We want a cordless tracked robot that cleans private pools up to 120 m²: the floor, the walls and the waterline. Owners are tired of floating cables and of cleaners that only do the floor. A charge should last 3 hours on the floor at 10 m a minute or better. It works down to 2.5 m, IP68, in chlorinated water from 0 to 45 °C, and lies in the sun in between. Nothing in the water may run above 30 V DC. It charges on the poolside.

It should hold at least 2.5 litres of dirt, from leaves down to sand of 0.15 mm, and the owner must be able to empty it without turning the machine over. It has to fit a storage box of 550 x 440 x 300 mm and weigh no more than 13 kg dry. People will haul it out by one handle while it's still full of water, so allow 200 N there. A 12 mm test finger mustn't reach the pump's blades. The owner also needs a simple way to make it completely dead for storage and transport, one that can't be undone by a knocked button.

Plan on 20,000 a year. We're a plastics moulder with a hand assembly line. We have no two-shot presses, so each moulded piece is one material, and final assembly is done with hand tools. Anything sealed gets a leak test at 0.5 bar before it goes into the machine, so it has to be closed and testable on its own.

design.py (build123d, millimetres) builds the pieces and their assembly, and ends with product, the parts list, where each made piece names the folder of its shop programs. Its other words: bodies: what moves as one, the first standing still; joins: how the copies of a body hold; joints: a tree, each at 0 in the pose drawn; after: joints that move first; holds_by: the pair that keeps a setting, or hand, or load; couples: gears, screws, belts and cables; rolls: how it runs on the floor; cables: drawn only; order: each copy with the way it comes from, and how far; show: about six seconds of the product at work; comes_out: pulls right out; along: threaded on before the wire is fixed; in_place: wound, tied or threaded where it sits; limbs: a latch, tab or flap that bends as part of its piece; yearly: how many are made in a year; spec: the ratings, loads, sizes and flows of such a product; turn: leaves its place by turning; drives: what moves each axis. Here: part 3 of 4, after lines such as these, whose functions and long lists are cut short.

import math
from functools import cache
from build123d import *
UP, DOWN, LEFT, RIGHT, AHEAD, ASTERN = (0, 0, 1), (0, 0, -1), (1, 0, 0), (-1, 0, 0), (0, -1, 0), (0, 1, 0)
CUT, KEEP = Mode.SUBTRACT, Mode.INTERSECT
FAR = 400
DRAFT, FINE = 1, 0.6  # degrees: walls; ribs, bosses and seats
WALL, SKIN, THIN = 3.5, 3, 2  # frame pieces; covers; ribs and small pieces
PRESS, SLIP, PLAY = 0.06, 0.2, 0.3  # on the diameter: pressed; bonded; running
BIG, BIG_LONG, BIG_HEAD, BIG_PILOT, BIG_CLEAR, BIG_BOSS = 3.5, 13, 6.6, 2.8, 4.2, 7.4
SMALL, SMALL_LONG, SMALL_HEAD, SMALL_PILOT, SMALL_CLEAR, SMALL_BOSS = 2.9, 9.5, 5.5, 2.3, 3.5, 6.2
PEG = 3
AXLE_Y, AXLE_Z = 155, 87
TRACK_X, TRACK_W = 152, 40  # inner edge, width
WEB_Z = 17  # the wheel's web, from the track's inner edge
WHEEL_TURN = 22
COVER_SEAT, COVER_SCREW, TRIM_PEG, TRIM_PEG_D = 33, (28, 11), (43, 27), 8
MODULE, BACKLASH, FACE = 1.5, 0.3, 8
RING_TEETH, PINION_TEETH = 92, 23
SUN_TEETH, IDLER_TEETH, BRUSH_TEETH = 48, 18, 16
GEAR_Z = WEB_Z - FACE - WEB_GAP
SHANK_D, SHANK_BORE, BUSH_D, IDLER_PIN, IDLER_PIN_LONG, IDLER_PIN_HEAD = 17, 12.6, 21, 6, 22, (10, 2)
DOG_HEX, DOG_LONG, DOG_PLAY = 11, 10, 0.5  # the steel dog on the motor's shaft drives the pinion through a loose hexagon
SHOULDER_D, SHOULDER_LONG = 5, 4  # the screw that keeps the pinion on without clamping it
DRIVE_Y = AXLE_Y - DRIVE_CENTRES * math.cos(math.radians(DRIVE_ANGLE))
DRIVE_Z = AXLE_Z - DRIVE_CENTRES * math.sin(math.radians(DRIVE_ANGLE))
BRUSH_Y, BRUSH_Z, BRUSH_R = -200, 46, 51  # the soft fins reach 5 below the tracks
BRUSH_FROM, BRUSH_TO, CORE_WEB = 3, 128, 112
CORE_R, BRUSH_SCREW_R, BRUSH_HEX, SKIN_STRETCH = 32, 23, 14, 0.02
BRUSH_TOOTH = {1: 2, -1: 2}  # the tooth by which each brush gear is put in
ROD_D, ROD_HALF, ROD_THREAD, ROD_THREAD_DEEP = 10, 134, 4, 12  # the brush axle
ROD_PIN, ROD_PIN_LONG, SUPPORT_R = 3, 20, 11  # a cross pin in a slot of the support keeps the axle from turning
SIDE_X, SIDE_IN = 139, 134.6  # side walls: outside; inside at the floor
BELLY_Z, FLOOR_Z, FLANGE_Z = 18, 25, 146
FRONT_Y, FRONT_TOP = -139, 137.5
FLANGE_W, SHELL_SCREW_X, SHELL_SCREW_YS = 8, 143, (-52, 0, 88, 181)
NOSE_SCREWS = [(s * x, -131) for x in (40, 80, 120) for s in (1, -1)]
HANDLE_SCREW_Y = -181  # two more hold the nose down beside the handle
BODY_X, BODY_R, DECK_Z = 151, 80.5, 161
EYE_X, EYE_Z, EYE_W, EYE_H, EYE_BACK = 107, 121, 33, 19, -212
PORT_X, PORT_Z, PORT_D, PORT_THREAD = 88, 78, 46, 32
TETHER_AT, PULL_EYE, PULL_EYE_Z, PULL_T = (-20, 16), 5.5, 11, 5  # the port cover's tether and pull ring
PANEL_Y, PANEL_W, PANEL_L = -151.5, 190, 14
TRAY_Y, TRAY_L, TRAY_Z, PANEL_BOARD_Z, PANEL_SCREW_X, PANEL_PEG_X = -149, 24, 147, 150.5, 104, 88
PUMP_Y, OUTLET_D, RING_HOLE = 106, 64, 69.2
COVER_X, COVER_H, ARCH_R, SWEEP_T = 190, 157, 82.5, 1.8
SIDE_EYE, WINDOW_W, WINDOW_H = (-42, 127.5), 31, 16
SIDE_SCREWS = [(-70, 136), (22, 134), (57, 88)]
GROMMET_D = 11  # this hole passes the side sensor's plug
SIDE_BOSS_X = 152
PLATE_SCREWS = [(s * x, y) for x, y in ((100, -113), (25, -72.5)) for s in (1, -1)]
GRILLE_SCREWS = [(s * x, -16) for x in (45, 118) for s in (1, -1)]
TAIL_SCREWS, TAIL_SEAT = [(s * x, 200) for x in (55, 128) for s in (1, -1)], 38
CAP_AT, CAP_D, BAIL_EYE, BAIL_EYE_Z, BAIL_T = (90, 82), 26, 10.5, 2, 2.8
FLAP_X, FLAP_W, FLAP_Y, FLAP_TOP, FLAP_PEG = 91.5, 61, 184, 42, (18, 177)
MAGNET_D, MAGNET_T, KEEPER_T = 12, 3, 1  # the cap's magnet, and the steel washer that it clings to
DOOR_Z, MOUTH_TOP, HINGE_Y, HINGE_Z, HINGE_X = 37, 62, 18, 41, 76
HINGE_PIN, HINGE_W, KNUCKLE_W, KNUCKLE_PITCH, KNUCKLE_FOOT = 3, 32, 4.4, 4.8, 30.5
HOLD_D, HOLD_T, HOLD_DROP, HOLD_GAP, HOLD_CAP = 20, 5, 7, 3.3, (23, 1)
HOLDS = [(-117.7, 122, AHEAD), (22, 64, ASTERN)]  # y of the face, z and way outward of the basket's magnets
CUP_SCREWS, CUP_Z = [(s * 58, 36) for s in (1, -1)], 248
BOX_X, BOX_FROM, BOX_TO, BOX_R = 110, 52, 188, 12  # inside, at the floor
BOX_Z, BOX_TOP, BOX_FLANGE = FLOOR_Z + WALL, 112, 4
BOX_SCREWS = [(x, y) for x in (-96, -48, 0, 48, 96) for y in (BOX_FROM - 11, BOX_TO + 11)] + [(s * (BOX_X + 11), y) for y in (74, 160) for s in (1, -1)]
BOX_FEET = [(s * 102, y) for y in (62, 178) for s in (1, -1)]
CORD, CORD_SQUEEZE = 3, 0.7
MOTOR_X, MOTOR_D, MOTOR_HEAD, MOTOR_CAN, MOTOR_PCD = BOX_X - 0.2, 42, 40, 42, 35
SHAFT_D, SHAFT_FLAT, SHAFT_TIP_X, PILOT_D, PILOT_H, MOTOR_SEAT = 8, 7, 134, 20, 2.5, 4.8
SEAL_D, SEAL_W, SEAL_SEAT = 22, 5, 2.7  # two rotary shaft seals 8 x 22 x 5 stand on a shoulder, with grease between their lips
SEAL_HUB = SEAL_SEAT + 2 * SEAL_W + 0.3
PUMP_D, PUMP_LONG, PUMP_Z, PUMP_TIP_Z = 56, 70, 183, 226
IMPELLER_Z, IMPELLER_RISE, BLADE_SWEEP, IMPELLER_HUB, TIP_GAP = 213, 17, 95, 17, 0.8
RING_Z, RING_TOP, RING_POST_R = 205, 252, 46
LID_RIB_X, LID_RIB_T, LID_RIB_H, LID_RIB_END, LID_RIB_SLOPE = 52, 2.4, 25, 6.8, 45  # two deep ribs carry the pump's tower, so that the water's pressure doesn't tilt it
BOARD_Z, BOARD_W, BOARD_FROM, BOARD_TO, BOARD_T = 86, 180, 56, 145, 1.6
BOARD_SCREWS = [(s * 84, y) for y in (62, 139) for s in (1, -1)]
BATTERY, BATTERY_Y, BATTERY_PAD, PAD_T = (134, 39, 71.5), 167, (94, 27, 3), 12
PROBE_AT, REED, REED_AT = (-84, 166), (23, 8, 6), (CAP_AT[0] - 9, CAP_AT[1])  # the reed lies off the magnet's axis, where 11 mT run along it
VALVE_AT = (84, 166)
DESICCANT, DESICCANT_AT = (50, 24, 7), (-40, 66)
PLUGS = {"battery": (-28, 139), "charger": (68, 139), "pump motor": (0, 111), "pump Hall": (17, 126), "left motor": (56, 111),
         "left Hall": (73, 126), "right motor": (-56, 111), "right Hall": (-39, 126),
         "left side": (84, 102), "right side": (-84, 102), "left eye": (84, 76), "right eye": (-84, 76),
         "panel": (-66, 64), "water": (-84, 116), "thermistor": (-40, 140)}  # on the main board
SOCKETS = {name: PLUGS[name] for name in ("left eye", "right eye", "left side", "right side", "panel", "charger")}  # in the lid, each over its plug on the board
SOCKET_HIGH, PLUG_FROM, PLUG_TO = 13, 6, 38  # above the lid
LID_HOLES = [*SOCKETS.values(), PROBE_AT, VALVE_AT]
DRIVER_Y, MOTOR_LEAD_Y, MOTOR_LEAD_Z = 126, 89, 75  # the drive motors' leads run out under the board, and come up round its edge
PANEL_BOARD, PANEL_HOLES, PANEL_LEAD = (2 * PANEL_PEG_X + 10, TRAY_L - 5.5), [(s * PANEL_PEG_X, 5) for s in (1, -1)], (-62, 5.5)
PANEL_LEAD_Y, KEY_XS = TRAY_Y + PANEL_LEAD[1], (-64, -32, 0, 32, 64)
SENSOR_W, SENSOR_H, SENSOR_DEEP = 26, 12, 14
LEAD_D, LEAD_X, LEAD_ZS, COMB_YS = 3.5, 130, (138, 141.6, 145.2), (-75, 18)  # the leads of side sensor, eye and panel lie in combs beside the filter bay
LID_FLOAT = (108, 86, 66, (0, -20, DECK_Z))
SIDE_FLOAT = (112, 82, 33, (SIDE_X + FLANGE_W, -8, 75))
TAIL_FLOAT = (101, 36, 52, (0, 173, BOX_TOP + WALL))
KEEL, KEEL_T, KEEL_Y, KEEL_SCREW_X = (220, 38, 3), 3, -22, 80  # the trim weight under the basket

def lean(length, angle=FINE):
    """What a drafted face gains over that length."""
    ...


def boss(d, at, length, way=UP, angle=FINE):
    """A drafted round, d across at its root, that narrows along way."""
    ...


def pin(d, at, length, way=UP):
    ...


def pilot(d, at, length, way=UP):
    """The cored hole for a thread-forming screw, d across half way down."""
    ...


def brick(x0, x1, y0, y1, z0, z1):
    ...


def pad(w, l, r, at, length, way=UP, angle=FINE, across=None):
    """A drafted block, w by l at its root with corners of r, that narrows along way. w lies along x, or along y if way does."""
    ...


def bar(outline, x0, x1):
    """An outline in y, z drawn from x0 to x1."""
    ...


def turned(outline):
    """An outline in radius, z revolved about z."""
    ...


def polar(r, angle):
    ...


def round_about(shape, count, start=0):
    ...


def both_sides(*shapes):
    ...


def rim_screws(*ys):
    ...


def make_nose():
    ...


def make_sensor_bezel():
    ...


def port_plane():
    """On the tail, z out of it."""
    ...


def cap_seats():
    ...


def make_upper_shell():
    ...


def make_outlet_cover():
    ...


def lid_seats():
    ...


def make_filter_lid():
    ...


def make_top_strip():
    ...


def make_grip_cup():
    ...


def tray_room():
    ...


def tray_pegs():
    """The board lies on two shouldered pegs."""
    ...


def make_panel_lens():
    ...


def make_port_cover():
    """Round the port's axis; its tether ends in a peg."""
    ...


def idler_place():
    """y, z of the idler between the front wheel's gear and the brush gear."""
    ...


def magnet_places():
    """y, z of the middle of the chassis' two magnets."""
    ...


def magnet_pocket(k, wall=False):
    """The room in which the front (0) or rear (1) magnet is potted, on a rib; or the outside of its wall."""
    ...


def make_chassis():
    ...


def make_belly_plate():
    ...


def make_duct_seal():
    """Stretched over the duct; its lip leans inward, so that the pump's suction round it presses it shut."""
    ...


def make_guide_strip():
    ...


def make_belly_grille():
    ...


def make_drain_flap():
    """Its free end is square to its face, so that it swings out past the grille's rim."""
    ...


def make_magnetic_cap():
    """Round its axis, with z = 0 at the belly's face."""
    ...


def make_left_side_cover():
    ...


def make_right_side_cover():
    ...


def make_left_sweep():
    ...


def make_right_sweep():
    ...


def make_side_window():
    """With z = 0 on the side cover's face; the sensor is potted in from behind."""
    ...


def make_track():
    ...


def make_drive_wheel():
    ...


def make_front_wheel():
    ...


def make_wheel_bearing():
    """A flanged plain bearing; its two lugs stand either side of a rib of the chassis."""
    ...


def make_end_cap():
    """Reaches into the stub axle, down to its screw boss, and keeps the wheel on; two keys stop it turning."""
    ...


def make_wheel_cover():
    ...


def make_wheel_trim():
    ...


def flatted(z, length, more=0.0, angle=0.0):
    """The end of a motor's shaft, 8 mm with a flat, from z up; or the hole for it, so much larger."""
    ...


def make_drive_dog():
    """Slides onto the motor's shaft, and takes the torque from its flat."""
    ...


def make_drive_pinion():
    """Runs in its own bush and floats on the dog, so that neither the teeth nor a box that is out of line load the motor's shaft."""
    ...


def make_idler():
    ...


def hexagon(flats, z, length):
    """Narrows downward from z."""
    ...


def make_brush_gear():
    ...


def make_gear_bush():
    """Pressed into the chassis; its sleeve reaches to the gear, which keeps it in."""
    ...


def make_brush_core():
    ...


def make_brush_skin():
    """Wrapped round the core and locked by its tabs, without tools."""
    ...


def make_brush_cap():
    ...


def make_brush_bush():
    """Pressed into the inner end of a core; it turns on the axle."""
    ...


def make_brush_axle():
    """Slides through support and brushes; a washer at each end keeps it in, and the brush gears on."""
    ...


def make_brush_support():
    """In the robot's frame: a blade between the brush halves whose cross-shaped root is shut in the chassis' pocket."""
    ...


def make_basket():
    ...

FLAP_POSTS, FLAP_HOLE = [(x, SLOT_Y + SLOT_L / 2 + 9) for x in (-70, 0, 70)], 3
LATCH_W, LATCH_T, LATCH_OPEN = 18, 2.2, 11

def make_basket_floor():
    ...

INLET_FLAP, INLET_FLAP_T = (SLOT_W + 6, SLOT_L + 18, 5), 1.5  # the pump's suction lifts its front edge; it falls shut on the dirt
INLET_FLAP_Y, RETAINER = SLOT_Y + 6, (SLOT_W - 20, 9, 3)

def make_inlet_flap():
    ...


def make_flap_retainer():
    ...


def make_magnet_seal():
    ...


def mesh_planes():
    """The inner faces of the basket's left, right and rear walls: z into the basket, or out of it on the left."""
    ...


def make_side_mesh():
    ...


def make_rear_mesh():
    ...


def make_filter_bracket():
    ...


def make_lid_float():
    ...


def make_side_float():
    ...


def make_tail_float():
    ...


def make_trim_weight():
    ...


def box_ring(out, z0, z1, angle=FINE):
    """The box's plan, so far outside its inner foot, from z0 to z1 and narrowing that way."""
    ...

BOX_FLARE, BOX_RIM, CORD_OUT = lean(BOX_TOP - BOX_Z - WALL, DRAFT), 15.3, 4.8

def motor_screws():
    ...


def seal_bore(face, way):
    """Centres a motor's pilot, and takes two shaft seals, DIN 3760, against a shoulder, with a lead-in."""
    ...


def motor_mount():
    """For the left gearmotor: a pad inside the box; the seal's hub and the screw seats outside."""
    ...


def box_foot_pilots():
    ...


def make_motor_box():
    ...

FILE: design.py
def motor_box_blank():
    floor, under = BOX_Z + WALL, BOX_TOP - BOX_FLANGE
    with BuildPart() as box:
        add([box_ring(WALL + BOX_FLARE, BOX_TOP, BOX_Z, DRAFT), box_ring(BOX_RIM, BOX_TOP, under)])
        add([boss(BIG_BOSS, (x, y, under), 8, DOWN) for x, y in BOX_SCREWS])
        add([pad(SKIN, BOX_TO - BOX_FROM + 2 * BOX_RIM - 4, 0, (x, (BOX_FROM + BOX_TO) / 2, under), under - 50, DOWN) for x in (-72, -24, 24, 72)])  # ribs under the flange
        add(box_ring(BOX_FLARE, BOX_TOP, floor, DRAFT), mode=CUT)
        add(box_ring(CORD_OUT + 1.9, BOX_TOP, BOX_TOP - CORD + CORD_SQUEEZE) - box_ring(CORD_OUT - 1.9, BOX_TOP - CORD, BOX_TOP), mode=CUT)  # groove for the O-ring
        add(both_sides(motor_mount()))
        add([boss(BIG_BOSS + 0.4, (x, y, floor), 10) for x, y in BOX_FEET] + [boss(11, (x, y, floor), BOARD_Z - 10 - floor) for x, y in BOARD_SCREWS]
            + [boss(SMALL_BOSS, (x, y, BOARD_Z - 10), 10) for x, y in BOARD_SCREWS])
        for (w, l), at, high in ((BATTERY[:2], (0, BATTERY_Y, floor), 18), (REED[:2], (*REED_AT, floor), 5)):  # fences round battery and reed switch
            add(pad(w + 4.6, l + 4.6, 2.5, at, high) - pad(w + 0.3 + 2 * lean(high), l + 0.3 + 2 * lean(high), 0, (*at[:2], floor + high), high, DOWN))
        add([boss(6, (x, y, BOX_Z), BOARD_Z - 12.5 - BOX_Z) for x, y in BOARD_SCREWS]
            + [pilot(SMALL_PILOT, (x, y, BOARD_Z), SMALL_LONG, DOWN) for x, y in BOARD_SCREWS], mode=CUT)
        add(box_foot_pilots() + [pilot(BIG_PILOT, (x, y, BOX_TOP), BIG_LONG, DOWN) for x, y in BOX_SCREWS], mode=CUT)
        add(both_sides(seal_bore((MOTOR_X, DRIVE_Y, DRIVE_Z), LEFT),
                       *(pin(3.4, (MOTOR_X - 1, DRIVE_Y + y, DRIVE_Z + z), 20, LEFT) for y, z in motor_screws())), mode=CUT)
    return box.part


def ring_posts():
    return [(x, PUMP_Y + y) for x, y in (polar(RING_POST_R, 30 + 120 * k) for k in range(3))]


def tower_ribs():
    """The left ones: a rib from the lid's front to its rear, which falls toward its ends, and a web from the tower through a post to it."""
    top, front, rear = BOX_TOP + WALL, BOX_FROM - CORD_OUT, BOX_TO + CORD_OUT
    (post_x, post_y), low, high = ring_posts()[0], top + LID_RIB_END, top + LID_RIB_H
    outline = [(front, top), (front, low), (front + LID_RIB_SLOPE, high), (rear - LID_RIB_SLOPE, high), (rear, low), (rear, top)]
    rib = pad(LID_RIB_T, rear - front, 0, (LID_RIB_X, (front + rear) / 2, top), LID_RIB_H) & bar(outline, 0, FAR)
    way, reach = Vector(post_x, post_y - PUMP_Y), RING_POST_R * LID_RIB_X / post_x
    web = pad(reach - PUMP_D / 2, LID_RIB_T, 0, Vector(0, PUMP_Y, top) + way.normalized() * (reach + PUMP_D / 2) / 2, LID_RIB_H - 1, across=way)
    return rib, web


def make_box_lid():
    top, tower = BOX_TOP + WALL, PUMP_D + 1 + 2 * lean(PUMP_Z - BOX_TOP)
    with BuildPart() as lid:
        add([box_ring(BOX_RIM, BOX_TOP, top), boss(tower + 2 * WALL, (0, PUMP_Y, BOX_TOP), PUMP_Z + WALL - BOX_TOP),
             boss(SEAL_D + 5.6, (0, PUMP_Y, PUMP_Z), SEAL_HUB)])
        add(box_ring(CORD_OUT + 1.1, top, top + 7) - box_ring(CORD_OUT - 1.1, top + 7, top))  # ribs: over the O-ring, and across
        add([*both_sides(*tower_ribs()), pad(2 * (BOX_X + CORD_OUT), THIN + 0.2, 0, (0, 153, top), 6.6)])
        add([boss(12.4, (x, y, top), RING_Z - 10 - top) for x, y in ring_posts()] + [boss(SMALL_BOSS + 0.6, (x, y, RING_Z - 10), 10) for x, y in ring_posts()])
        add([boss(tower, (0, PUMP_Y, BOX_TOP), PUMP_Z - BOX_TOP), *(boss(7.6, (x, y, BOX_TOP), RING_Z - 12.5 - BOX_TOP) for x, y in ring_posts())], mode=CUT)
        add([seal_bore((0, PUMP_Y, PUMP_Z), UP), *(pin(3.4, (x, PUMP_Y + y, PUMP_Z), WALL) for x, y in motor_screws()),
             *(pilot(SMALL_PILOT, (x, y, RING_Z), SMALL_LONG - 1, DOWN) for x, y in ring_posts())], mode=CUT)
        add([pin(BIG_CLEAR, (x, y, BOX_TOP), WALL) for x, y in BOX_SCREWS] + [pin(12.2, (x, y, BOX_TOP), WALL) for x, y in LID_HOLES], mode=CUT)
    return lid.part


def blade(below=None, past=0.0):
    """One blade of the impeller, a left-hand screw surface that thins toward its tip and lifts the water when it turns anticlockwise from above.
    With below, all that lies under its middle down to that z, and so many degrees past its ends."""
    root, tip = IMPELLER_HUB / 2 - 1.5, OUTLET_D / 2 - TIP_GAP + (10 if below else 0)
    with BuildPart() as part:
        for k in range(7):
            angle = (BLADE_SWEEP + 2 * past) * k / 6 - past
            z = IMPELLER_Z + IMPELLER_RISE * angle / BLADE_SWEEP
            with BuildSketch(Plane.XZ.rotated((0, 0, -angle))):
                Polygon(*([(root, below), (tip, below), (tip, z), (root, z)]
                          if below else [(root, z - 2.3), (tip, z - 1), (tip, z + 1), (root, z + 2.3)]), align=None)
        loft()
    return part.solid()


def make_impeller():
    """Round the pump's axis, at its height in the robot."""
    foot, top = IMPELLER_Z - 3, IMPELLER_Z + IMPELLER_RISE + 3
    with BuildPart() as impeller:
        add([boss(IMPELLER_HUB, (0, 0, foot), top - foot), *round_about(blade(), 3)])
        # under each blade the hub is drafted the other way
        add(round_about(boss(IMPELLER_HUB + 0.2 + 2 * lean(top - foot), (0, 0, top), top - foot, DOWN) & blade(below=foot - 1, past=0.5), 3))
        add([flatted(foot, PUMP_TIP_Z - foot, 0.02 + lean(PUMP_TIP_Z - foot), FINE), pin(4.5, (0, 0, foot), FAR), boss(11, (0, 0, top), top - PUMP_TIP_Z - SKIN, DOWN)], mode=CUT)
    return impeller.part


def make_guide_ring():
    """Round the pump's axis, at its height in the robot."""
    r, high = OUTLET_D / 2 - lean(RING_TOP - IMPELLER_Z - IMPELLER_RISE), RING_TOP - RING_Z
    with BuildPart() as guide:
        with BuildSketch(Plane.XZ):
            with BuildLine():
                bell = TangentArc((r + lean(high - 4), RING_Z + 4), (r + 4.5, RING_Z), tangent=(lean(1), -1))
                Polyline(bell @ 1, (r + 9, RING_Z), (r + 9, RING_Z + SKIN), (r + 4.6, RING_Z + SKIN),
                         (r + lean(high) + 2.3, RING_Z + 5), (r + 2.3, RING_TOP), (r, RING_TOP), bell @ 0)
            make_face()
        revolve(axis=Axis.Z)
        with BuildSketch(Plane.XY.offset(RING_Z)):
            with PolarLocations(RING_POST_R - 2, 3, 30):
                RectangleRounded(14, 11, 4)
            with PolarLocations(RING_POST_R, 3, 30):
                Circle(SMALL_CLEAR / 2, mode=CUT)
        extrude(amount=SKIN)
        add(round_about(pad(3.8, THIN + 0.2, 0, (r + 6.9, 0, RING_Z), RING_Z - PUMP_Z - WALL - 2, DOWN), 24, 7.5))  # inlet vanes, which keep fingers and leaves out
    return guide.part


def make_battery_pad():
    with BuildPart() as cushion:
        with BuildSketch():
            RectangleRounded(*BATTERY_PAD)
        extrude(amount=PAD_T)
    return cushion.part


def on_board(x, y):
    return x, y - (BOARD_FROM + BOARD_TO) / 2


def board_holes():
    return [on_board(*place) for place in BOARD_SCREWS]


def make_main_board():
    with BuildPart() as board:
        with BuildSketch():
            RectangleRounded(BOARD_W, BOARD_TO - BOARD_FROM, 3)
            with Locations(*board_holes()):
                Circle(1.6, mode=CUT)
        extrude(amount=BOARD_T)
    return board.part


def make_panel_board():
    with BuildPart() as board:
        with BuildSketch():
            RectangleRounded(*PANEL_BOARD, 2)
            with Locations(*PANEL_HOLES):
                Circle(1.6, mode=CUT)
        extrude(amount=BOARD_T)
    return board.part


# ---------------------------------------------------------------- bought parts


def screw(d, long, head, high, tip):
    """A pan head screw with a cross recess; it bears at z = 0."""
    with BuildPart() as part:
        with BuildSketch(Plane.XZ):
            with BuildLine():
                dome_edge = RadiusArc((head / 2, high * 0.5), (head / 3.2, high), -high * 0.7)
                Polyline(dome_edge @ 1, (0, high), (0, -long), (tip[0], -long), (d / 2, tip[1] - long), (d / 2, 0), (head / 2, 0), dome_edge @ 0)
            make_face()
        revolve(axis=Axis.Z)
        with BuildSketch(Plane.XY.offset(high)):
            Rectangle(head * 0.55, d * 0.22)
            Rectangle(d * 0.22, head * 0.55)
        extrude(amount=-high * 0.6, mode=CUT)
    return part.part


def make_frame_screw():
    return screw(BIG, BIG_LONG, BIG_HEAD, 2.9, (0.35, 2.8))


def make_cover_screw():
    return screw(SMALL, SMALL_LONG, SMALL_HEAD, 2.4, (0.3, 2.3))


def make_motor_screw():
    return screw(3, 10, 5.6, 2.4, (1.15, 0.35))


def make_shaft_screw():
    return screw(4, 10, 8, 3.1, (1.55, 0.5))


def make_shoulder_screw():
    """Its shoulder bears at z = 0."""
    r, top = SHOULDER_D / 2, SHOULDER_LONG + 4
    with BuildPart() as part:
        add(turned([(0, -8), (1.55, -8), (2, -7.5), (2, 0), (r, 0), (r, SHOULDER_LONG), (4.5, SHOULDER_LONG), (4.5, top), (0, top)]))
        add(hexagon(3, top, 2.5), mode=CUT)
    return part.part


def make_washer():
    with BuildPart() as washer:
        Cylinder(6, 1, align=(Align.CENTER, Align.CENTER, Align.MIN))
        Hole(2.15)
    return washer.part


def dowel(d, long):
    with BuildPart() as part:
        Cylinder(d / 2, long, align=(Align.CENTER, Align.CENTER, Align.MIN))
        chamfer(part.edges().filter_by(GeomType.CIRCLE), d / 10)
    return part.part


def make_idler_pin():
    with BuildPart() as headed:
        add([dowel(IDLER_PIN, IDLER_PIN_LONG + 1), pin(IDLER_PIN_HEAD[0], (0, 0, IDLER_PIN_LONG), IDLER_PIN_HEAD[1])])
    return headed.part


def make_hinge_pin():
    return dowel(HINGE_PIN, HINGE_W)


def make_axle_pin():
    return dowel(ROD_PIN, ROD_PIN_LONG)


def disc_magnet(d, thick):
    with BuildPart() as magnet:
        Cylinder(d / 2, thick, align=(Align.CENTER, Align.CENTER, Align.MIN))
        chamfer(magnet.edges().filter_by(GeomType.CIRCLE), 0.2)
    return magnet.part


def make_filter_magnet():
    return disc_magnet(HOLD_D, HOLD_T)


def make_cap_magnet():
    return disc_magnet(MAGNET_D, MAGNET_T)


def motor(lengths):
    """A round motor with its face at z = 0, a pilot and four tapped holes; lengths: diameter and length of each section."""
    with BuildPart() as part:
        z = 0
        for d, long in lengths:
            with Locations((0, 0, z - long / 2)):
                Cylinder(d / 2, long)
            z -= long
        chamfer(part.edges().group_by(Axis.Z)[0], 1.5)
        add(pin(PILOT_D - 0.1, (0, 0, 0), PILOT_H))
        add([pin(SHAFT_D + 0.2, (0, 0, -10), 20), *(pin(3, (x, y, 0), 8, DOWN) for x, y in motor_screws())], mode=CUT)
    return part.part


def make_gearmotor():
    return motor([(MOTOR_D, MOTOR_HEAD), (MOTOR_D - 1, 2), (MOTOR_D, MOTOR_CAN - 2)])


def make_pump_motor():
    return motor([(PUMP_D, 10), (PUMP_D - 1.5, PUMP_LONG - 22), (PUMP_D, 12)])


def motor_shaft(tip, flat):
    """A cone on its end and a ramp behind the flat lead the seals' lips on."""
    r, low = SHAFT_D / 2, SHAFT_FLAT - SHAFT_D / 2
    with BuildPart() as shaft:
        add(turned([(0, -9.8), (r, -9.8), (r, tip - 1), (r - 0.5, tip), (0, tip)]))
        with BuildSketch(Plane.XZ):
            Polygon((low, tip), (low, tip - flat), (r, tip - flat - 1.2), (r, tip), align=None)
        extrude(amount=r, both=True, mode=CUT)
        add(pin(4, (0, 0, tip), 10, DOWN), mode=CUT)
    return shaft.part


def make_gearmotor_shaft():
    return motor_shaft(SHAFT_TIP_X - MOTOR_X, DOG_LONG + SLIP)


def make_pump_shaft():
    return motor_shaft(PUMP_TIP_Z - PUMP_Z, 17)


def make_shaft_seal():
    """Air side at z = 0; the sprung lip faces the water."""
    r, out, w = SHAFT_D / 2, SEAL_D / 2, SEAL_W
    with BuildPart() as seal:
        add(turned([(out - 0.5, 0), (out, 0.7), (out, w - 0.7), (out - 0.5, w), (out - 1.9, w), (out - 1.9, 1.5), (r + 2.1, 1.5), (r + 2.1, 2.4),
                    (r + 2.9, 3.1), (r + 2.1, w - 0.4), (r + 1.6, w - 0.4), (r, 3.5), (r + 1.2, 1.5), (r + 1.3, 0)]))
    return seal.part


def make_box_seal():
    with BuildPart() as cord:
        with BuildSketch(mode=Mode.PRIVATE) as plan:
            RectangleRounded(2 * (BOX_X + CORD_OUT), BOX_TO - BOX_FROM + 2 * CORD_OUT, BOX_R + CORD_OUT)
        path = plan.face().outer_wire()
        with BuildSketch(Plane(path @ 0, z_dir=path % 0)):
            Circle(CORD / 2)
        sweep(path=path)
    return cord.part


def make_battery():
    with BuildPart() as pack:
        with BuildSketch():
            RectangleRounded(*BATTERY[:2], 9)
        extrude(amount=BATTERY[2])
    return pack.part


def m12_body(outline):
    """A hexagon on the wall at z = 0 with an M12 thread below it, and this outline above."""
    with BuildPart() as part:
        with BuildSketch():
            RegularPolygon(7.5, 6, major_radius=False)
        extrude(amount=4)
        add(turned(outline))
    return part.part


def make_lead_socket():
    """M8 circular connector, IEC 61076-2-104, with its key."""
    with BuildPart() as socket:
        add(m12_body([(0, -8), (6, -8), (6, 4), (4, 4), (4, SOCKET_HIGH), (0, SOCKET_HIGH)]))
        add(pin(5.6, (0, 0, PLUG_FROM + 1), SOCKET_HIGH) - brick(2, 3, -0.5, 0.5, 0, FAR), mode=CUT)
    return socket.part


def make_lead_plug():
    """As it sits on its socket."""
    with BuildPart() as plug:
        add(turned([(0, PLUG_FROM + 1.2), (2.7, PLUG_FROM + 1.2), (2.7, SOCKET_HIGH), (4, SOCKET_HIGH), (4, PLUG_FROM), (5, PLUG_FROM), (5, SOCKET_HIGH + 3),
                    (4.6, SOCKET_HIGH + 3), (4.6, PLUG_TO - 9), (2.8, PLUG_TO), (0, PLUG_TO)]))
        add(brick(1.9, 3, -0.6, 0.6, 0, SOCKET_HIGH), mode=CUT)
    return plug.part


def make_grommet():
    """Its groove lies on the wall, whose outer face is z = 0."""
    r, wall, lip = GROMMET_D / 2, SIDE_X - SIDE_IN - lean(SIDE_EYE[1] - FLOOR_Z), 2
    with BuildPart() as grommet:
        add(turned([(LEAD_D / 2, lip), (r, lip), (r + 0.8, 0.8), (r + 0.8, 0), (r, 0), (r, -wall), (r + 1.5, -wall), (r + 1.5, -wall - lip), (LEAD_D / 2, -wall - lip)]))
    return grommet.part


def make_relief_valve():
    with BuildPart() as valve:
        add(m12_body([(0, -8), (6, -8), (6, 4), (7, 4), (7, 9), (6, 10), (0, 10)]))
        add([pin(5, (0, 0, -8), 6), *round_about(pin(2, (4, 0, 10), THIN, DOWN), 4)], mode=CUT)
    return valve.part


def make_water_sensor():
    with BuildPart() as probe:
        add(m12_body([(0, -8), (6, -8), (6, 10), (0, 10)]))
        add([pin(2, (s * 3.5, 0, 10), 8) for s in (1, -1)])
    return probe.part


def nut(d, flats, thick):
    with BuildPart() as part:
        with BuildSketch():
            RegularPolygon(flats / 2, 6, major_radius=False)
            Circle(d / 2, mode=CUT)
        extrude(amount=thick)
    return part.part


def make_lid_nut():
    return nut(12, 17, 4)


def make_socket_nut():
    return nut(PORT_THREAD, 36, 5)


def make_charging_socket():
    """Its flange lies on the tail at z = 0."""
    with BuildPart() as socket:
        add(turned([(0, -9), (PORT_THREAD / 2, -9), (PORT_THREAD / 2, 0), (PORT_D / 2, 0), (PORT_D / 2 - 0.5, WALL),
                    (PORT_D / 2 - 2, WALL), (PORT_D / 2 - 3, 1), (0, 1)]))
        add(pin(9, (*TETHER_AT, 0), WALL))
        add([pad(26, 12, 3, (0, 0, 1), 9, DOWN, 0), pin(PEG, (*TETHER_AT, 0.5), WALL)], mode=CUT)
        add([pin(3, (s * 6.5, 0, -8), 2.8) for s in (1, -1)])
    return socket.part


def make_infrared_sensor():
    """Its window lies at z = 0."""
    with BuildPart() as sensor:
        with BuildSketch():
            RectangleRounded(SENSOR_W, SENSOR_H, 2)
        extrude(amount=-SENSOR_DEEP)
    return sensor.part


def make_reed_switch():
    with BuildPart() as reed:
        Box(*REED, align=(Align.CENTER, Align.CENTER, Align.MIN))
    return reed.part


def make_desiccant():
    with BuildPart() as bag:
        Box(*DESICCANT, align=(Align.CENTER, Align.CENTER, Align.MIN))
        fillet(bag.edges(), 3)
    return bag.part


def make_potting():
    """Clear resin fills the whole tray, on both sides of the board."""
    board, top = make_panel_board().moved(Pos(0, TRAY_Y, PANEL_BOARD_Z)), PANEL_BOARD_Z + BOARD_T
    parts = [brick(-83.5, 79, PANEL_Y - 3.4, PANEL_Y + 0.8, top, top + 1), brick(-48, 28, PANEL_Y - 0.3, TRAY_Y + 7.5, top, top + 2),
             *(pad(4.6, 4.6, 0, (x, PANEL_Y, top), 7, angle=0) for x in KEY_XS)]
    with BuildPart() as resin:
        add(tray_room())
        add([board, *parts, *tray_pegs(), pin(LEAD_D, (PANEL_LEAD[0], PANEL_LEAD_Y, TRAY_Z), WALL)], mode=CUT)  # the lead is cast in
    return resin.part


def magnet_potting(k):
    y, z = magnet_places()[k]
    with BuildPart() as resin:
        add(magnet_pocket(k))
        add(pin(HOLD_D, (0, y - HOLD_T / 2, z), HOLD_T, ASTERN), mode=CUT)
    return resin.part


def make_front_magnet_potting():
    return magnet_potting(0)


def make_rear_magnet_potting():
    return magnet_potting(1)


# ---------------------------------------------------------------- places

SIDES = (1, -1)  # left, right
CORNERS = [(s, y) for s in SIDES for y in (-AXLE_Y, AXLE_Y)]

# The brush reaches below the tracks, so the robot is drawn a little nose up, on its brush and the rear of its tracks.
# At work some 3.5 N lie on the brush, which fold its six lowest fins and bring the tracks down; both are drawn unloaded
PITCH = math.degrees(math.asin((BRUSH_R - BRUSH_Z) / (AXLE_Y - BRUSH_Y)))
STANCE = Pos(0, AXLE_Y, AXLE_Z) * Rot(-PITCH, 0, 0) * Pos(0, -AXLE_Y, -AXLE_Z)


def outboard(s, y, z, turn=0.0, x=TRACK_X):
    """On the left (1) or right (-1) side, z pointing outboard."""
    return Location(Plane((s * x, y, z), x_dir=(0, s, 0), z_dir=(s, 0, 0))) * Rot(0, 0, turn)


def facing(at, way):
    return Location(Plane(at, z_dir=way))


def meshed(s, driver, turn, teeth, follower, follower_teeth, inner=False):
    """The turn at which a follower's teeth stand in its driver's gaps."""
    line = math.degrees(math.atan2(follower[1] - driver[1], s * (follower[0] - driver[0])))
    rolled = (turn - line) * teeth / follower_teeth
    return line + rolled if inner else line + 180 + 180 / follower_teeth - rolled


PINION_TURN = {s: meshed(s, (AXLE_Y, AXLE_Z), WHEEL_TURN, RING_TEETH, (DRIVE_Y, DRIVE_Z), PINION_TEETH, inner=True) for s in SIDES}
IDLER_TURN = {s: meshed(s, (-AXLE_Y, AXLE_Z), WHEEL_TURN, SUN_TEETH, idler_place(), IDLER_TEETH) for s in SIDES}
BRUSH_TURN = {s: meshed(s, idler_place(), IDLER_TURN[s], IDLER_TEETH, (BRUSH_Y, BRUSH_Z), BRUSH_TEETH) + BRUSH_TOOTH[s] * 360 / BRUSH_TEETH for s in SIDES}
ON_WHEELS = [outboard(s, y, AXLE_Z, WHEEL_TURN) for s, y in CORNERS]
ON_STUBS = [outboard(s, y, AXLE_Z) for s, y in CORNERS]
ON_BRUSHES = [outboard(s, BRUSH_Y, BRUSH_Z, BRUSH_TURN[s], 0) for s in SIDES]
ON_MOTORS = [outboard(s, DRIVE_Y, DRIVE_Z, 0, MOTOR_X) for s in SIDES]
ON_SHAFTS = [place * Rot(0, 0, PINION_TURN[s]) for place, s in zip(ON_MOTORS, SIDES)]
ON_LID = [Pos(x, y, BOX_TOP + WALL) for x, y in SOCKETS.values()]
ON_PUMP, ON_PORT = Pos(0, PUMP_Y, PUMP_Z), Location(port_plane())

if __name__ == "__main__":
    frame_screw, cover_screw, motor_screw, shaft_screw = make_frame_screw(), make_cover_screw(), make_motor_screw(), make_shaft_screw()
    magnet, sensor, seal, socket, plug = make_filter_magnet(), make_infrared_sensor(), make_shaft_seal(), make_lead_socket(), make_lead_plug()

    def copies(piece, places):
        return [STANCE * place * piece for place in places]

    assembly = Compound(children=[
        STANCE * make_chassis(),  # Chassis-1
        STANCE * make_nose(),  # Nose-1
        STANCE * make_upper_shell(),  # Upper shell-1
        STANCE * make_outlet_cover(),  # Outlet cover-1
        *copies(make_sensor_bezel(), [Pos(s * EYE_X, 0, 0) for s in SIDES]),  # Sensor bezel
        *copies(sensor, [Location(Plane((s * EYE_X, EYE_BACK, EYE_Z), x_dir=LEFT, z_dir=AHEAD)) for s in SIDES] + [outboard(s, *SIDE_EYE, 0, COVER_X) for s in SIDES]),  # Infrared sensor
        STANCE * make_panel_lens(),  # Panel lens-1
        STANCE * Pos(0, TRAY_Y, PANEL_BOARD_Z) * make_panel_board(),  # Panel board-1
        STANCE * make_potting(),  # Panel potting-1
        STANCE * ON_PORT * make_charging_socket(),  # Charging socket-1
        STANCE * ON_PORT * Pos(0, 0, -SKIN - 5) * make_socket_nut(),  # Socket nut-1
        STANCE * ON_PORT * make_port_cover(),  # Port cover-1
        STANCE * make_belly_plate(),  # Belly plate-1
        STANCE * make_duct_seal(),  # Duct seal-1
        STANCE * make_guide_strip(),  # Guide strip-1
        STANCE * make_belly_grille(),  # Belly grille-1
        *copies(make_drain_flap(), [Pos(s * FLAP_X, 0, 0) for s in SIDES]),  # Drain flap
        STANCE * Pos(*CAP_AT, BELLY_Z) * make_magnetic_cap(),  # Magnetic cap-1
        STANCE * make_left_side_cover(),  # Left side cover-1
        STANCE * make_right_side_cover(),  # Right side cover-1
        STANCE * make_left_sweep(),  # Left sweep-1
        STANCE * make_right_sweep(),  # Right sweep-1
        *copies(make_side_window(), [outboard(s, *SIDE_EYE, 0, COVER_X) for s in SIDES]),  # Side window
        *copies(make_side_float(), [outboard(s, *SIDE_FLOAT[3][1:], 0, SIDE_FLOAT[3][0]) for s in SIDES]),  # Side float
        *copies(make_grommet(), [outboard(s, *SIDE_EYE, 0, SIDE_X) for s in SIDES]),  # Lead grommet
        STANCE * Pos(TAIL_FLOAT[3]) * make_tail_float(),  # Tail float-1
        STANCE * Pos(0, KEEL_Y, FLOOR_Z + WALL) * make_trim_weight(),  # Trim weight-1
        *copies(make_track(), [outboard(s, 0, AXLE_Z) for s in SIDES]),  # Track
        *copies(make_front_wheel(), ON_WHEELS[::2]),  # Front wheel
        *copies(make_drive_wheel(), ON_WHEELS[1::2]),  # Drive wheel
        *copies(make_wheel_bearing(), ON_STUBS),  # Wheel bearing
        *copies(make_end_cap(), ON_STUBS),  # End cap
        *copies(make_wheel_cover(), ON_WHEELS),  # Wheel cover
        *copies(make_wheel_trim(), ON_WHEELS),  # Wheel trim
        *copies(make_gear_bush(), [outboard(s, *at) for at in ((DRIVE_Y, DRIVE_Z), (BRUSH_Y, BRUSH_Z)) for s in SIDES]),  # Gear bush
        *copies(make_drive_pinion(), [outboard(s, DRIVE_Y, DRIVE_Z, PINION_TURN[s]) for s in SIDES]),  # Drive pinion
        *copies(make_idler(), [outboard(s, *idler_place(), IDLER_TURN[s]) for s in SIDES]),  # Idler gear
        *copies(make_idler_pin(), [outboard(s, *idler_place(), 0, TRACK_X + GEAR_Z + FACE - IDLER_PIN_HEAD[1] - IDLER_PIN_LONG) for s in SIDES]),  # Idler pin
        *copies(make_brush_gear(), [outboard(s, BRUSH_Y, BRUSH_Z, BRUSH_TURN[s]) for s in SIDES]),  # Brush gear
        *copies(make_brush_core(), ON_BRUSHES),  # Brush core
        *copies(make_brush_skin(), ON_BRUSHES),  # Brush skin
        *copies(make_brush_cap(), ON_BRUSHES),  # Brush cap
        *copies(make_brush_bush(), ON_BRUSHES),  # Brush bush
        STANCE * outboard(1, BRUSH_Y, BRUSH_Z, 0, 0) * make_brush_axle(),  # Brush axle-1
        STANCE * facing((0, BRUSH_Y + ROD_D / 2 - 0.5, BRUSH_Z), AHEAD) * make_axle_pin(),  # Axle pin-1
        *copies(make_washer(), [outboard(s, BRUSH_Y, BRUSH_Z, 0, ROD_HALF) for s in SIDES]),  # Axle washer
        STANCE * make_brush_support(),  # Brush support-1
        STANCE * make_filter_lid(),  # Filter lid-1
        STANCE * make_top_strip(),  # Top strip-1
        STANCE * make_grip_cup(),  # Grip cup-1
        STANCE * Pos(LID_FLOAT[3]) * make_lid_float(),  # Lid float-1
        STANCE * make_filter_bracket(),  # Filter bracket-1
        STANCE * make_basket(),  # Basket-1
        *copies(make_side_mesh(), [Location(plane) for plane in mesh_planes()[:2]]),  # Side filter mesh
        STANCE * Location(mesh_planes()[2]) * make_rear_mesh(),  # Rear filter mesh-1
        STANCE * make_basket_floor(),  # Basket floor-1
        *copies(make_hinge_pin(), [outboard(s, HINGE_Y, HINGE_Z, 0, HINGE_X - HINGE_W / 2) for s in SIDES]),  # Hinge pin
        STANCE * Pos(0, INLET_FLAP_Y, MOUTH_TOP) * make_inlet_flap(),  # Inlet flap-1

        STANCE * Pos(0, FLAP_POSTS[0][1], MOUTH_TOP + INLET_FLAP_T) * make_flap_retainer(),  # Flap retainer-1
        *copies(magnet, [facing((0, y - HOLD_T / 2, z), ASTERN) for y, z in magnet_places()] + [facing((0, y, z), -Vector(way)) for y, z, way in HOLDS]),  # Magnet
        STANCE * make_front_magnet_potting(),  # Front magnet potting-1
        STANCE * make_rear_magnet_potting(),  # Rear magnet potting-1
        *copies(make_magnet_seal(), [facing((0, y, z), way) for y, z, way in HOLDS]),  # Magnet seal
        STANCE * Pos(*CAP_AT, FLOOR_Z - MAGNET_T) * make_cap_magnet(),  # Cap magnet-1
        STANCE * Pos(*CAP_AT, FLOOR_Z) * make_washer(),  # Keeper-1
        STANCE * make_motor_box(),  # Motor box-1
        STANCE * Pos(0, (BOX_FROM + BOX_TO) / 2, BOX_TOP + CORD_SQUEEZE - CORD / 2) * make_box_seal(),  # Box O-ring-1
        STANCE * make_box_lid(),  # Box lid-1
        *copies(make_gearmotor(), ON_MOTORS),  # Drive gearmotor
        *copies(make_gearmotor_shaft(), ON_SHAFTS),  # Gearmotor shaft
        *copies(make_drive_dog(), [place * Pos(0, 0, SHAFT_TIP_X - MOTOR_X - DOG_LONG - SLIP) for place in ON_SHAFTS]),  # Drive dog
        *copies(make_shoulder_screw(), [place * Pos(0, 0, SHAFT_TIP_X - MOTOR_X) for place in ON_SHAFTS]),  # Shoulder screw
        STANCE * ON_PUMP * make_pump_motor(),  # Pump motor-1
        STANCE * ON_PUMP * make_pump_shaft(),  # Pump shaft-1
        *copies(seal, [place * Pos(0, 0, SEAL_SEAT + k * SEAL_W) for k in range(2) for place in (*ON_MOTORS, ON_PUMP)]),  # Shaft seal
        STANCE * Pos(0, PUMP_Y, 0) * make_impeller(),  # Impeller-1
        STANCE * Pos(0, PUMP_Y, 0) * make_guide_ring(),  # Guide ring-1
        STANCE * Pos(0, BATTERY_Y, BOX_Z + WALL) * make_battery(),  # Battery-1
        STANCE * Pos(0, BATTERY_Y, BOX_Z + WALL + BATTERY[2]) * make_battery_pad(),  # Battery pad-1
        STANCE * Pos(0, (BOARD_FROM + BOARD_TO) / 2, BOARD_Z) * make_main_board(),  # Main board-1
        STANCE * Pos(*REED_AT, BOX_Z + WALL) * make_reed_switch(),  # Reed switch-1
        STANCE * Pos(*DESICCANT_AT, BOX_Z + WALL) * make_desiccant(),  # Desiccant-1
        *copies(socket, ON_LID[:4]),  # Sensor socket
        *copies(plug, ON_LID[:4]),  # Sensor plug
        STANCE * ON_LID[4] * socket,  # Panel socket-1
        STANCE * ON_LID[4] * plug,  # Panel plug-1
        STANCE * ON_LID[5] * socket,  # Charge lead socket-1
        STANCE * ON_LID[5] * plug,  # Charge lead plug-1
        STANCE * Pos(*VALVE_AT, BOX_TOP + WALL) * make_relief_valve(),  # Relief valve-1
        STANCE * Pos(*PROBE_AT, BOX_TOP + WALL) * make_water_sensor(),  # Water sensor-1
        *copies(make_lid_nut(), [facing((x, y, BOX_TOP), DOWN) for x, y in LID_HOLES]),  # Lid nut
        *copies(frame_screw, [Pos(x, y, BOX_TOP + WALL) for x, y in BOX_SCREWS]),  # Frame screw
        *copies(frame_screw, [facing((x, y, FLOOR_Z), DOWN) for x, y in BOX_FEET]),  # Frame screw
        *copies(frame_screw, [facing((x, y, FRONT_TOP - SKIN), DOWN) for x, y in NOSE_SCREWS]),  # Frame screw
        *copies(frame_screw, [facing((x, y, FLANGE_Z), DOWN) for x, y in rim_screws(*SHELL_SCREW_YS)]),  # Frame screw
        *copies(frame_screw, [place * Pos(0, 0, SKIN) for place in ON_STUBS]),  # Frame screw
        *copies(frame_screw, [outboard(s, y, z, 0, SIDE_BOSS_X + SKIN) for s in SIDES for y, z in SIDE_SCREWS]),  # Frame screw
        *copies(frame_screw, [facing((x, y, FLANGE_Z), DOWN) for x, y in rim_screws(HANDLE_SCREW_Y)]),  # Frame screw
        *copies(cover_screw, [place * Rot(0, 0, 120 * k) * Pos(*COVER_SCREW, COVER_SEAT + SKIN) for place in ON_WHEELS for k in range(3)]),  # Cover screw
        *copies(cover_screw, [place * Pos(*polar(BRUSH_SCREW_R, 90 * k), BRUSH_TO) for place in ON_BRUSHES for k in range(4)]),  # Cover screw
        *copies(cover_screw, [facing((x, y, FLOOR_Z - SKIN), DOWN) for x, y in PLATE_SCREWS + GRILLE_SCREWS] + [facing((x, y, TAIL_SEAT - SKIN), DOWN) for x, y in TAIL_SCREWS]),  # Cover screw
        *copies(cover_screw, [facing((x, y, z - WALL), DOWN) for x, y, z in cap_seats()]),  # Cover screw
        *copies(cover_screw, [facing((s * PANEL_SCREW_X, TRAY_Y, TRAY_Z), DOWN) for s in SIDES]),  # Cover screw
        *copies(cover_screw, [facing((x, y, z - SKIN), DOWN) for x, y, z in [(x, y, CUP_Z) for x, y in CUP_SCREWS] + lid_seats()]),  # Cover screw
        *copies(cover_screw, [Pos(x, y, BOARD_Z + BOARD_T) for x, y in BOARD_SCREWS] + [Pos(x, y, RING_Z + SKIN) for x, y in ring_posts()]),  # Cover screw
        *copies(cover_screw, [Pos(s * KEEL_SCREW_X, KEEL_Y, FLOOR_Z + WALL + KEEL_T) for s in SIDES]),  # Cover screw
        *copies(motor_screw, [place * Pos(x, y, seat) for place, seat in zip((*ON_MOTORS, ON_PUMP), (MOTOR_SEAT, MOTOR_SEAT, WALL)) for x, y in motor_screws()]),  # Motor screw
        *copies(shaft_screw, [outboard(s, BRUSH_Y, BRUSH_Z, 0, ROD_HALF + 1) for s in SIDES] + [Pos(0, PUMP_Y, PUMP_TIP_Z + SKIN)]),  # Shaft screw
    ])


# ---------------------------------------------------------------- product


def each(name, first, last=None):
    """The names of copies first to last."""
    return [f"{name}-{k}" for k in range(first, (last or first) + 1)]


def made(material, finish, *names):
    return {name: {"folder": name.lower().replace(" ", "_"), "material": material, "finish": finish} for name in names}


def bought(what, material, finish, grams, *threads):
    return {"bought": what, "material": material, "finish": finish, "grams": grams, **({"threads": list(threads)} if threads else {})}


def thread(male, d, pitch, z0, z1, at=(0, 0)):
    return {"male": male, "d": d, "pitch": pitch, "from": [*at, z0], "to": [*at, z1]}


def stood(*point):
    """Where a point of the body lies when the robot stands."""
    return list((STANCE * Pos(*point)).position)


def aimed(way):
    return list(Vector(way).rotate(Axis.X, -PITCH))


def put(names, way=None, travel=0):
    return {"put": [names] if isinstance(names, str) else names, **({"from": aimed(way), "travel": travel} if way else {})}


def steered(names, *moves):
    return {"put": names, "path": [aimed(move) for move in moves]}


def group(name, *steps):
    return {"group": name, "steps": list(steps)}


def hinge(name, at, axis=LEFT):
    return {"name": name, "type": "hinge", "on": "frame", "moves": name, "at": stood(*at), "axis": aimed(axis)}


def lead(d, *corners):
    """A cable in the frame along these corners, each rounded to over three diameters."""
    corners = [Vector(corner) for corner in corners]
    ways = [(b - a).normalized() for a, b in zip(corners, corners[1:])]
    points = [(corners[0], ways[0])]
    for corner, a, b in zip(corners[1:], ways, ways[1:]):
        short = 3.3 * d * math.tan(math.radians(a.get_angle(b) / 2))
        points += [(corner - a * short, a), (corner + b * short, b)]
    points.append((corners[-1], ways[-1]))
    return {"d": d, "finish": "black rubber",
            "through": [["frame", [round(v, 2) for v in stood(*point)], [round(v, 3) for v in aimed(way)]] for point, way in points]}


def pair(d, aside, *corners):
    """Two wires along these corners, that way side by side."""
    corners, aside = [Vector(corner) for corner in corners], Vector(aside).normalized() * 0.8 * d
    last = (corners[-1] - corners[-2]).normalized()
    return [lead(d, *(corner + aside * s for corner in corners[:-1]), corners[-1] + (aside - last * aside.dot(last)) * s) for s in SIDES]


def from_plug(name, z=BOX_TOP - 6):
    """From a plug on the main board straight up to z."""
    return [(*PLUGS[name], BOARD_Z + BOARD_T + 2), (*PLUGS[name], z)]


def from_socket(name):
    """From the top of a plug on the box's lid, up to where its lead turns over."""
    return [(*SOCKETS[name], BOX_TOP + WALL + PLUG_TO + up) for up in (0, 20)]


def connector(name, pins):
    kind = f"M8 circular connector, {pins} pins, keyed, 30 V 3 A, IP68"
    return {f"{name} socket": bought(f"panel socket, {kind}, potted, M12 x 1.5 with sealing ring, with lead and JST plug", "PA6", BLACK, 6,
                                     thread(True, 12, 1.5, 0, -8), thread(True, 8, 1, SOCKET_HIGH, PLUG_FROM - 1)),
            f"{name} plug": bought(f"cable plug, {kind}, moulded onto its lead", "PA6", BLACK, 5, thread(False, 8, 1, PLUG_FROM, SOCKET_HIGH))}


def side_leads(s, hand):
    """One side's drive motor and its two infrared sensors."""
    face, edge, (side, eye, _) = s * (MOTOR_X - MOTOR_HEAD - MOTOR_CAN), s * (BOARD_W / 2 + BOX_X) / 2, LEAD_ZS
    motor = []
    for name, d, aside in ((f"{hand} motor", 3.5, -2), (f"{hand} Hall", 3, 2)):
        y, over, under = MOTOR_LEAD_Y + aside, BOX_TOP - 8 - aside, MOTOR_LEAD_Z + aside
        motor.append(lead(d, *from_plug(name, over), (PLUGS[name][0], y, over), (edge, y, over), (edge, y, under), (face / 2, y, under),
                          *((x, DRIVE_Y + aside, DRIVE_Z + aside) for x in (face / 2, face))))
    return [*motor,
            lead(LEAD_D, *from_socket(f"{hand} side"), (s * LEAD_X, 62, side), (s * LEAD_X, 8, side), (s * 121, -18, SIDE_EYE[1]),
                 (s * 121, *SIDE_EYE), (s * (COVER_X - SENSOR_DEEP), *SIDE_EYE)),
            lead(LEAD_D, *from_socket(f"{hand} eye"), (s * LEAD_X, 42, eye), (s * LEAD_X, -155, eye),
                 (s * EYE_X, -178, EYE_Z), (s * EYE_X, EYE_BACK + SENSOR_DEEP, EYE_Z))]


GLOSS, BLACK, TURQUOISE, RUBBER, STAINLESS = "#17181a gloss plastic", "#26272a plastic", "#22a7c4 plastic", "black rubber", "stainless steel 316"
GEARMOTOR = "brushless geared motor 42 mm, 24 V 12 W, 51:1, 110 rpm, 0.8 N m, Hall encoder 3.3 V, polished stainless shaft 8 mm, pilot 20, 4 x M3 on 35"
PUMP_MOTOR = "brushless pump motor 56 mm, 24 V 70 W, 2800 rpm, 0.24 N m, Hall encoder 3.3 V, ball bearings, polished stainless shaft 8 mm, pilot 20, 4 x M3 on 35"
MOTOR_HOLES = [thread(False, 3, 0.5, 0, -8, at) for at in motor_screws()]
HANDS = [(1, "left", 1, LEFT), (-1, "right", 2, RIGHT)]  # side, its name, its copies' number, outboard
FILTER = ["Filter lid-1", "Top strip-1", "Grip cup-1", "Lid float-1", "Filter bracket-1", "Basket-1", *each("Side filter mesh", 1, 2),
          "Rear filter mesh-1", *each("Hinge pin", 1, 2), *each("Magnet", 3, 4), *each("Magnet seal", 1, 2), *each("Cover screw", 39, 44)]


def on_wheel(k):
    return [f"Wheel cover-{k}", f"Wheel trim-{k}", *each("Cover screw", 3 * k - 2, 3 * k)]


def cover_steps(s, hand, n, out):
    """One side's float and cover; the sensor's plug goes in through the wall, and a slit grommet shuts the hole behind it."""
    cover, sweep, inward = f"{hand.title()} side cover-1", f"{hand.title()} sweep-1", [-v for v in out]
    return [put(f"Side float-{n}", out, 40),
            group(f"{hand} side", put(cover), put(f"Side window-{n}", out, 15), put(f"Infrared sensor-{n + 2}", inward, 45)),
            put(f"@{hand} side", out, 45), put(each("Frame screw", 34 + 3 * n, 36 + 3 * n), out, 55), put(sweep, out, 20),
            put(f"Lead grommet-{n}", inward, 15)]


def side_steps(s, hand, n, out):
    """One side's gears and wheels."""
    front, rear = 2 * n - 1, 2 * n
    return [put(f"Drive dog-{n}", out, 60), put([f"Drive pinion-{n}", f"Brush gear-{n}"], out, 60), put(f"Axle washer-{n}", out, 40),
            put([f"Shoulder screw-{n}", f"Shaft screw-{n}"], out, 50), put(f"Idler gear-{n}", out, 20), put(f"Idler pin-{n}", out, 35),
            put(each("Wheel bearing", front, rear), out, 45), put([f"Front wheel-{n}", f"Drive wheel-{n}"], out, 45),
            put(each("End cap", front, rear), out, 45), put(each("Frame screw", 32 + front, 32 + rear), out, 55),
            put(each("Wheel cover", front, rear), out, 15), put(each("Cover screw", 6 * n - 5, 6 * n), out, 20), put(each("Wheel trim", front, rear), out, 15),
            {"put": [f"Track-{n}"], "in_place": "wound"}]  # the closed belt is stretched over the wheel covers' rims by hand


product = {
    "name": "Cordless tracked underwater pool cleaner robot",
    "yearly": 20000,
    "pieces": {
        **made("ASA", GLOSS, "Nose", "Upper shell", "Outlet cover", "Filter lid", "Sensor bezel", "Left side cover", "Right side cover", "Wheel cover"),
        **made("ASA", TURQUOISE, "Top strip", "Left sweep", "Right sweep", "Wheel trim"),
        **made("ASA", BLACK, "Chassis", "Grip cup", "Filter bracket", "Guide ring", "Brush core", "Brush cap"),
        **made("ASA", "#45464b plastic", "Belly plate", "Belly grille", "Magnetic cap"),
        **made("PC", "#15161c plastic", "Panel lens", "Side window"),
        **made("acetal (POM)", BLACK, "Front wheel", "Drive wheel", "End cap", "Brush bush", "Brush support"),
        **made("acetal (POM)", BLACK, "Drive pinion", "Idler gear", "Brush gear"),
        **made("sintered stainless steel", "stainless steel", "Drive dog"),
        **made("HDPE", "white plastic", "Wheel bearing", "Gear bush"),
        **made("PP", BLACK, "Basket", "Basket floor", "Flap retainer", "Magnet seal"),
        **made("PP", "light grey plastic", "Side filter mesh", "Rear filter mesh"),  # woven, 100 micron; drawn as a plain sheet
        **made("PBT-GF30", BLACK, "Motor box", "Box lid"),
        **made("PA6-GF30", BLACK, "Impeller"),
        **made("rubber EPDM", RUBBER, "Track", "Brush skin", "Drain flap", "Guide strip", "Port cover", "Duct seal"),
        **made("silicone", RUBBER, "Inlet flap"),
        **made("foam", "black foam", "Lid float", "Side float", "Tail float", "Battery pad"),
        **made(STAINLESS, "stainless steel", "Brush axle", "Trim weight"),
        **made("FR4", "green", "Main board", "Panel board"),
        "Drive gearmotor": bought(GEARMOTOR, "steel", "steel", 600, *MOTOR_HOLES),
        "Gearmotor shaft": bought(GEARMOTOR, STAINLESS, "stainless steel", 12, thread(False, 4, 0.7, SHAFT_TIP_X - MOTOR_X, SHAFT_TIP_X - MOTOR_X - 10)),
        "Pump motor": bought(PUMP_MOTOR, "steel", "steel", 820, *MOTOR_HOLES),
        "Pump shaft": bought(PUMP_MOTOR, STAINLESS, "stainless steel", 20, thread(False, 4, 0.7, PUMP_TIP_Z - PUMP_Z, PUMP_TIP_Z - PUMP_Z - 10)),
        "Shaft seal": bought("rotary shaft seal 8 x 22 x 5, type A, NBR, stainless spring, packed with waterproof grease", "rubber NBR", RUBBER, 4),
        "Box O-ring": bought("O-ring 225 x 3, EPDM 70", "rubber EPDM", RUBBER, 6),
        "Battery": bought("lithium-ion battery pack 25.2 V 7 Ah 176 Wh, 14 cells 18650, with thermistor and a protection board that cuts the output while its switch loop is open",
                          "lithium-ion cells", "blue plastic", 740),
        **connector("Sensor", 3), **connector("Panel", 5), **connector("Charge lead", 4),
        "Lead grommet": bought("slit cable grommet for an 11 mm hole and a 3.5 mm cable", "rubber EPDM", RUBBER, 0.7),
        "Relief valve": bought("pressure relief valve M12 x 1.5, opens outward at 0.7 bar, IP68, with sealing ring", "PA6", BLACK, 4, thread(True, 12, 1.5, 0, -8)),
        "Lid nut": bought("locknut M12 x 1.5, nylon", "PA6", "light grey plastic", 1, thread(False, 12, 1.5, 0, 4)),
        "Water sensor": bought("water sensor M12 x 1.5, two stainless electrodes, potted, IP68, with sealing ring", "PA6", BLACK, 5, thread(True, 12, 1.5, 0, -8)),
        "Infrared sensor": bought("infrared distance sensor module 3.3 V, potted, IP68", "PC", "#1a0d12 plastic", 8),
        "Reed switch": bought("reed switch, normally closed, potted, 100 V 0.25 A", "ABS", "white plastic", 3),
        "Charging socket": bought("charging socket 2 pins, 30 V 5 A, M32 x 1.5, potted, IP68", "PBT-GF30", BLACK, 16, thread(True, PORT_THREAD, 1.5, 0, -9)),
        "Socket nut": bought("locknut M32 x 1.5, nylon", "PA6", BLACK, 3, thread(False, PORT_THREAD, 1.5, 0, 5)),
        "Desiccant": bought("silica gel bag 5 g, self-adhesive", "paper", "white paint", 6),
        "Panel potting": bought("clear polyurethane potting resin", "resin", "clear", 35),
        "Front magnet potting": bought("polyurethane potting resin", "resin", "black plastic", 1.4),
        "Rear magnet potting": bought("polyurethane potting resin", "resin", "black plastic", 3.5),
        "Magnet": {"bought": "MAGNET 20x5"},
        "Cap magnet": {"bought": "MAGNET 12x3"},
        "Keeper": bought("large washer M4 ISO 7093, magnetic stainless steel", "stainless steel 430", "stainless steel", 0.8),
        "Idler pin": bought("headed dowel pin 6 m6 x 22, head 10 x 2, A4", STAINLESS, "stainless steel", 6),
        "Hinge pin": bought("grooved pin ISO 8741 3 x 32, A4", STAINLESS, "stainless steel", 1.8),
        "Axle pin": bought("grooved pin ISO 8741 3 x 20, A4", STAINLESS, "stainless steel", 1.1),
        "Shoulder screw": bought("shoulder screw M4, shoulder 5 x 4, hexagon socket, A4, with a locking patch", STAINLESS, "stainless steel", 3, thread(True, 4, 0.7, 0, -8)),
        "Axle washer": bought("large washer M4 ISO 7093, A4", STAINLESS, "stainless steel", 0.8),
        "Frame screw": {"bought": "TAPPING 3.5x13", "material": STAINLESS, "finish": "stainless steel"},
        "Cover screw": {"bought": "TAPPING 2.9x9.5", "material": STAINLESS, "finish": "stainless steel"},
        "Motor screw": bought("sealing pan head screw M3 x 10, A4, with an O-ring under its head and a locking patch",
                              STAINLESS, "stainless steel", 0.9, thread(True, 3, 0.5, 0, -10)),
        "Shaft screw": bought("pan head screw ISO 7045 M4 x 10, A4, with a locking patch", STAINLESS, "stainless steel", 1.9, thread(True, 4, 0.7, 0, -10)),
    },
    "bodies": {
        "frame": ["Chassis-1"],
        **{f"{hand} track": [f"Drive wheel-{n}", *on_wheel(2 * n)] for _, hand, n, _ in HANDS},
        **{f"{hand} front wheel": [f"Front wheel-{n}", *on_wheel(2 * n - 1)] for _, hand, n, _ in HANDS},
        **{f"{hand} pinion": [f"Drive pinion-{n}", f"Drive dog-{n}", f"Gearmotor shaft-{n}", f"Shoulder screw-{n}"] for _, hand, n, _ in HANDS},
        **{f"{hand} idler": [f"Idler gear-{n}"] for _, hand, n, _ in HANDS},
        **{f"{hand} brush": [*(f"Brush {part}-{n}" for part in ("gear", "cap", "core", "skin", "bush")), *each("Cover screw", 9 + 4 * n, 12 + 4 * n)]
           for _, hand, n, _ in HANDS},
        "impeller": ["Impeller-1", "Pump shaft-1", "Shaft screw-3"],
        "filter": FILTER,
        "basket floor": ["Basket floor-1", "Inlet flap-1", "Flap retainer-1"],
    },
    "joins": [
        *([f"Gear bush-{k}", "Chassis-1", "press"] for k in range(1, 5)), *([f"Wheel trim-{k}", f"Wheel cover-{k}", "snap"] for k in range(1, 5)),
        *(join for _, hand, n, _ in HANDS for join in (
            [f"Idler pin-{n}", "Chassis-1", "press"], [f"Brush bush-{n}", f"Brush core-{n}", "press"],
            [f"Shaft seal-{n}", "Motor box-1", "press"], [f"Shaft seal-{n + 3}", "Motor box-1", "press"], [f"Lead grommet-{n}", "Chassis-1", "snap"],
            [f"Sensor bezel-{n}", "Nose-1", "weld"], [f"Infrared sensor-{n}", f"Sensor bezel-{n}", "glue"], [f"Infrared sensor-{n + 2}", f"Side window-{n}", "glue"],
            [f"Side window-{n}", f"{hand.title()} side cover-1", "glue"], [f"{hand.title()} sweep-1", f"{hand.title()} side cover-1", "snap"],
            [f"Hinge pin-{n}", "Basket-1", "press"], [f"Side filter mesh-{n}", "Basket-1", "weld"],
            [f"Magnet seal-{n}", "Basket-1", "weld"], [f"Side float-{n}", "Chassis-1", "glue"])),
        *([f"{end} magnet potting-1", other, "glue"] for n, end in enumerate(("Front", "Rear"), 1) for other in (f"Magnet-{n}", "Chassis-1")),
        ["Axle pin-1", "Brush axle-1", "press"], ["Duct seal-1", "Belly plate-1", "press"],
        ["Rear filter mesh-1", "Basket-1", "weld"], ["Basket-1", "Filter bracket-1", "snap"], ["Top strip-1", "Filter lid-1", "glue"],
        ["Flap retainer-1", "Basket floor-1", "weld"], ["Lid float-1", "Filter bracket-1", "glue"],
        ["Shaft seal-3", "Box lid-1", "press"], ["Shaft seal-6", "Box lid-1", "press"], ["Reed switch-1", "Motor box-1", "glue"],
        ["Battery pad-1", "Battery-1", "glue"], ["Desiccant-1", "Motor box-1", "glue"],
        ["Panel board-1", "Panel potting-1", "glue"], ["Panel potting-1", "Panel lens-1", "glue"], ["Port cover-1", "Charging socket-1", "press"],
        ["Tail float-1", "Box lid-1", "glue"], ["Cap magnet-1", "Magnetic cap-1", "glue"], ["Keeper-1", "Chassis-1", "glue"],
        ["Cap magnet-1", "Keeper-1", "magnet"],  # the cap is drawn in place, as for storage; it is pulled off before a run
    ],
    "joints": [
        *(hinge(f"{hand} {name}", (s * (TRACK_X + WEB_Z), *at)) for s, hand, _, _ in HANDS
          for name, at in (("track", (AXLE_Y, AXLE_Z)), ("front wheel", (-AXLE_Y, AXLE_Z)), ("pinion", (DRIVE_Y, DRIVE_Z)),
                           ("idler", idler_place()), ("brush", (BRUSH_Y, BRUSH_Z)))),
        hinge("impeller", (0, PUMP_Y, IMPELLER_Z), UP),
        {"name": "filter", "type": "slide", "on": "frame", "moves": "filter", "at": stood(0, -40, DECK_Z), "axis": aimed(UP), "range": [0, 240], "comes_out": True},
        {**hinge("basket floor", (0, HINGE_Y, HINGE_Z)), "on": "filter", "range": [0, 95],
         "after": {"filter": 240, "latch": LATCH_OPEN}, "holds_by": ["Basket floor-1", "Basket-1"]},
    ],
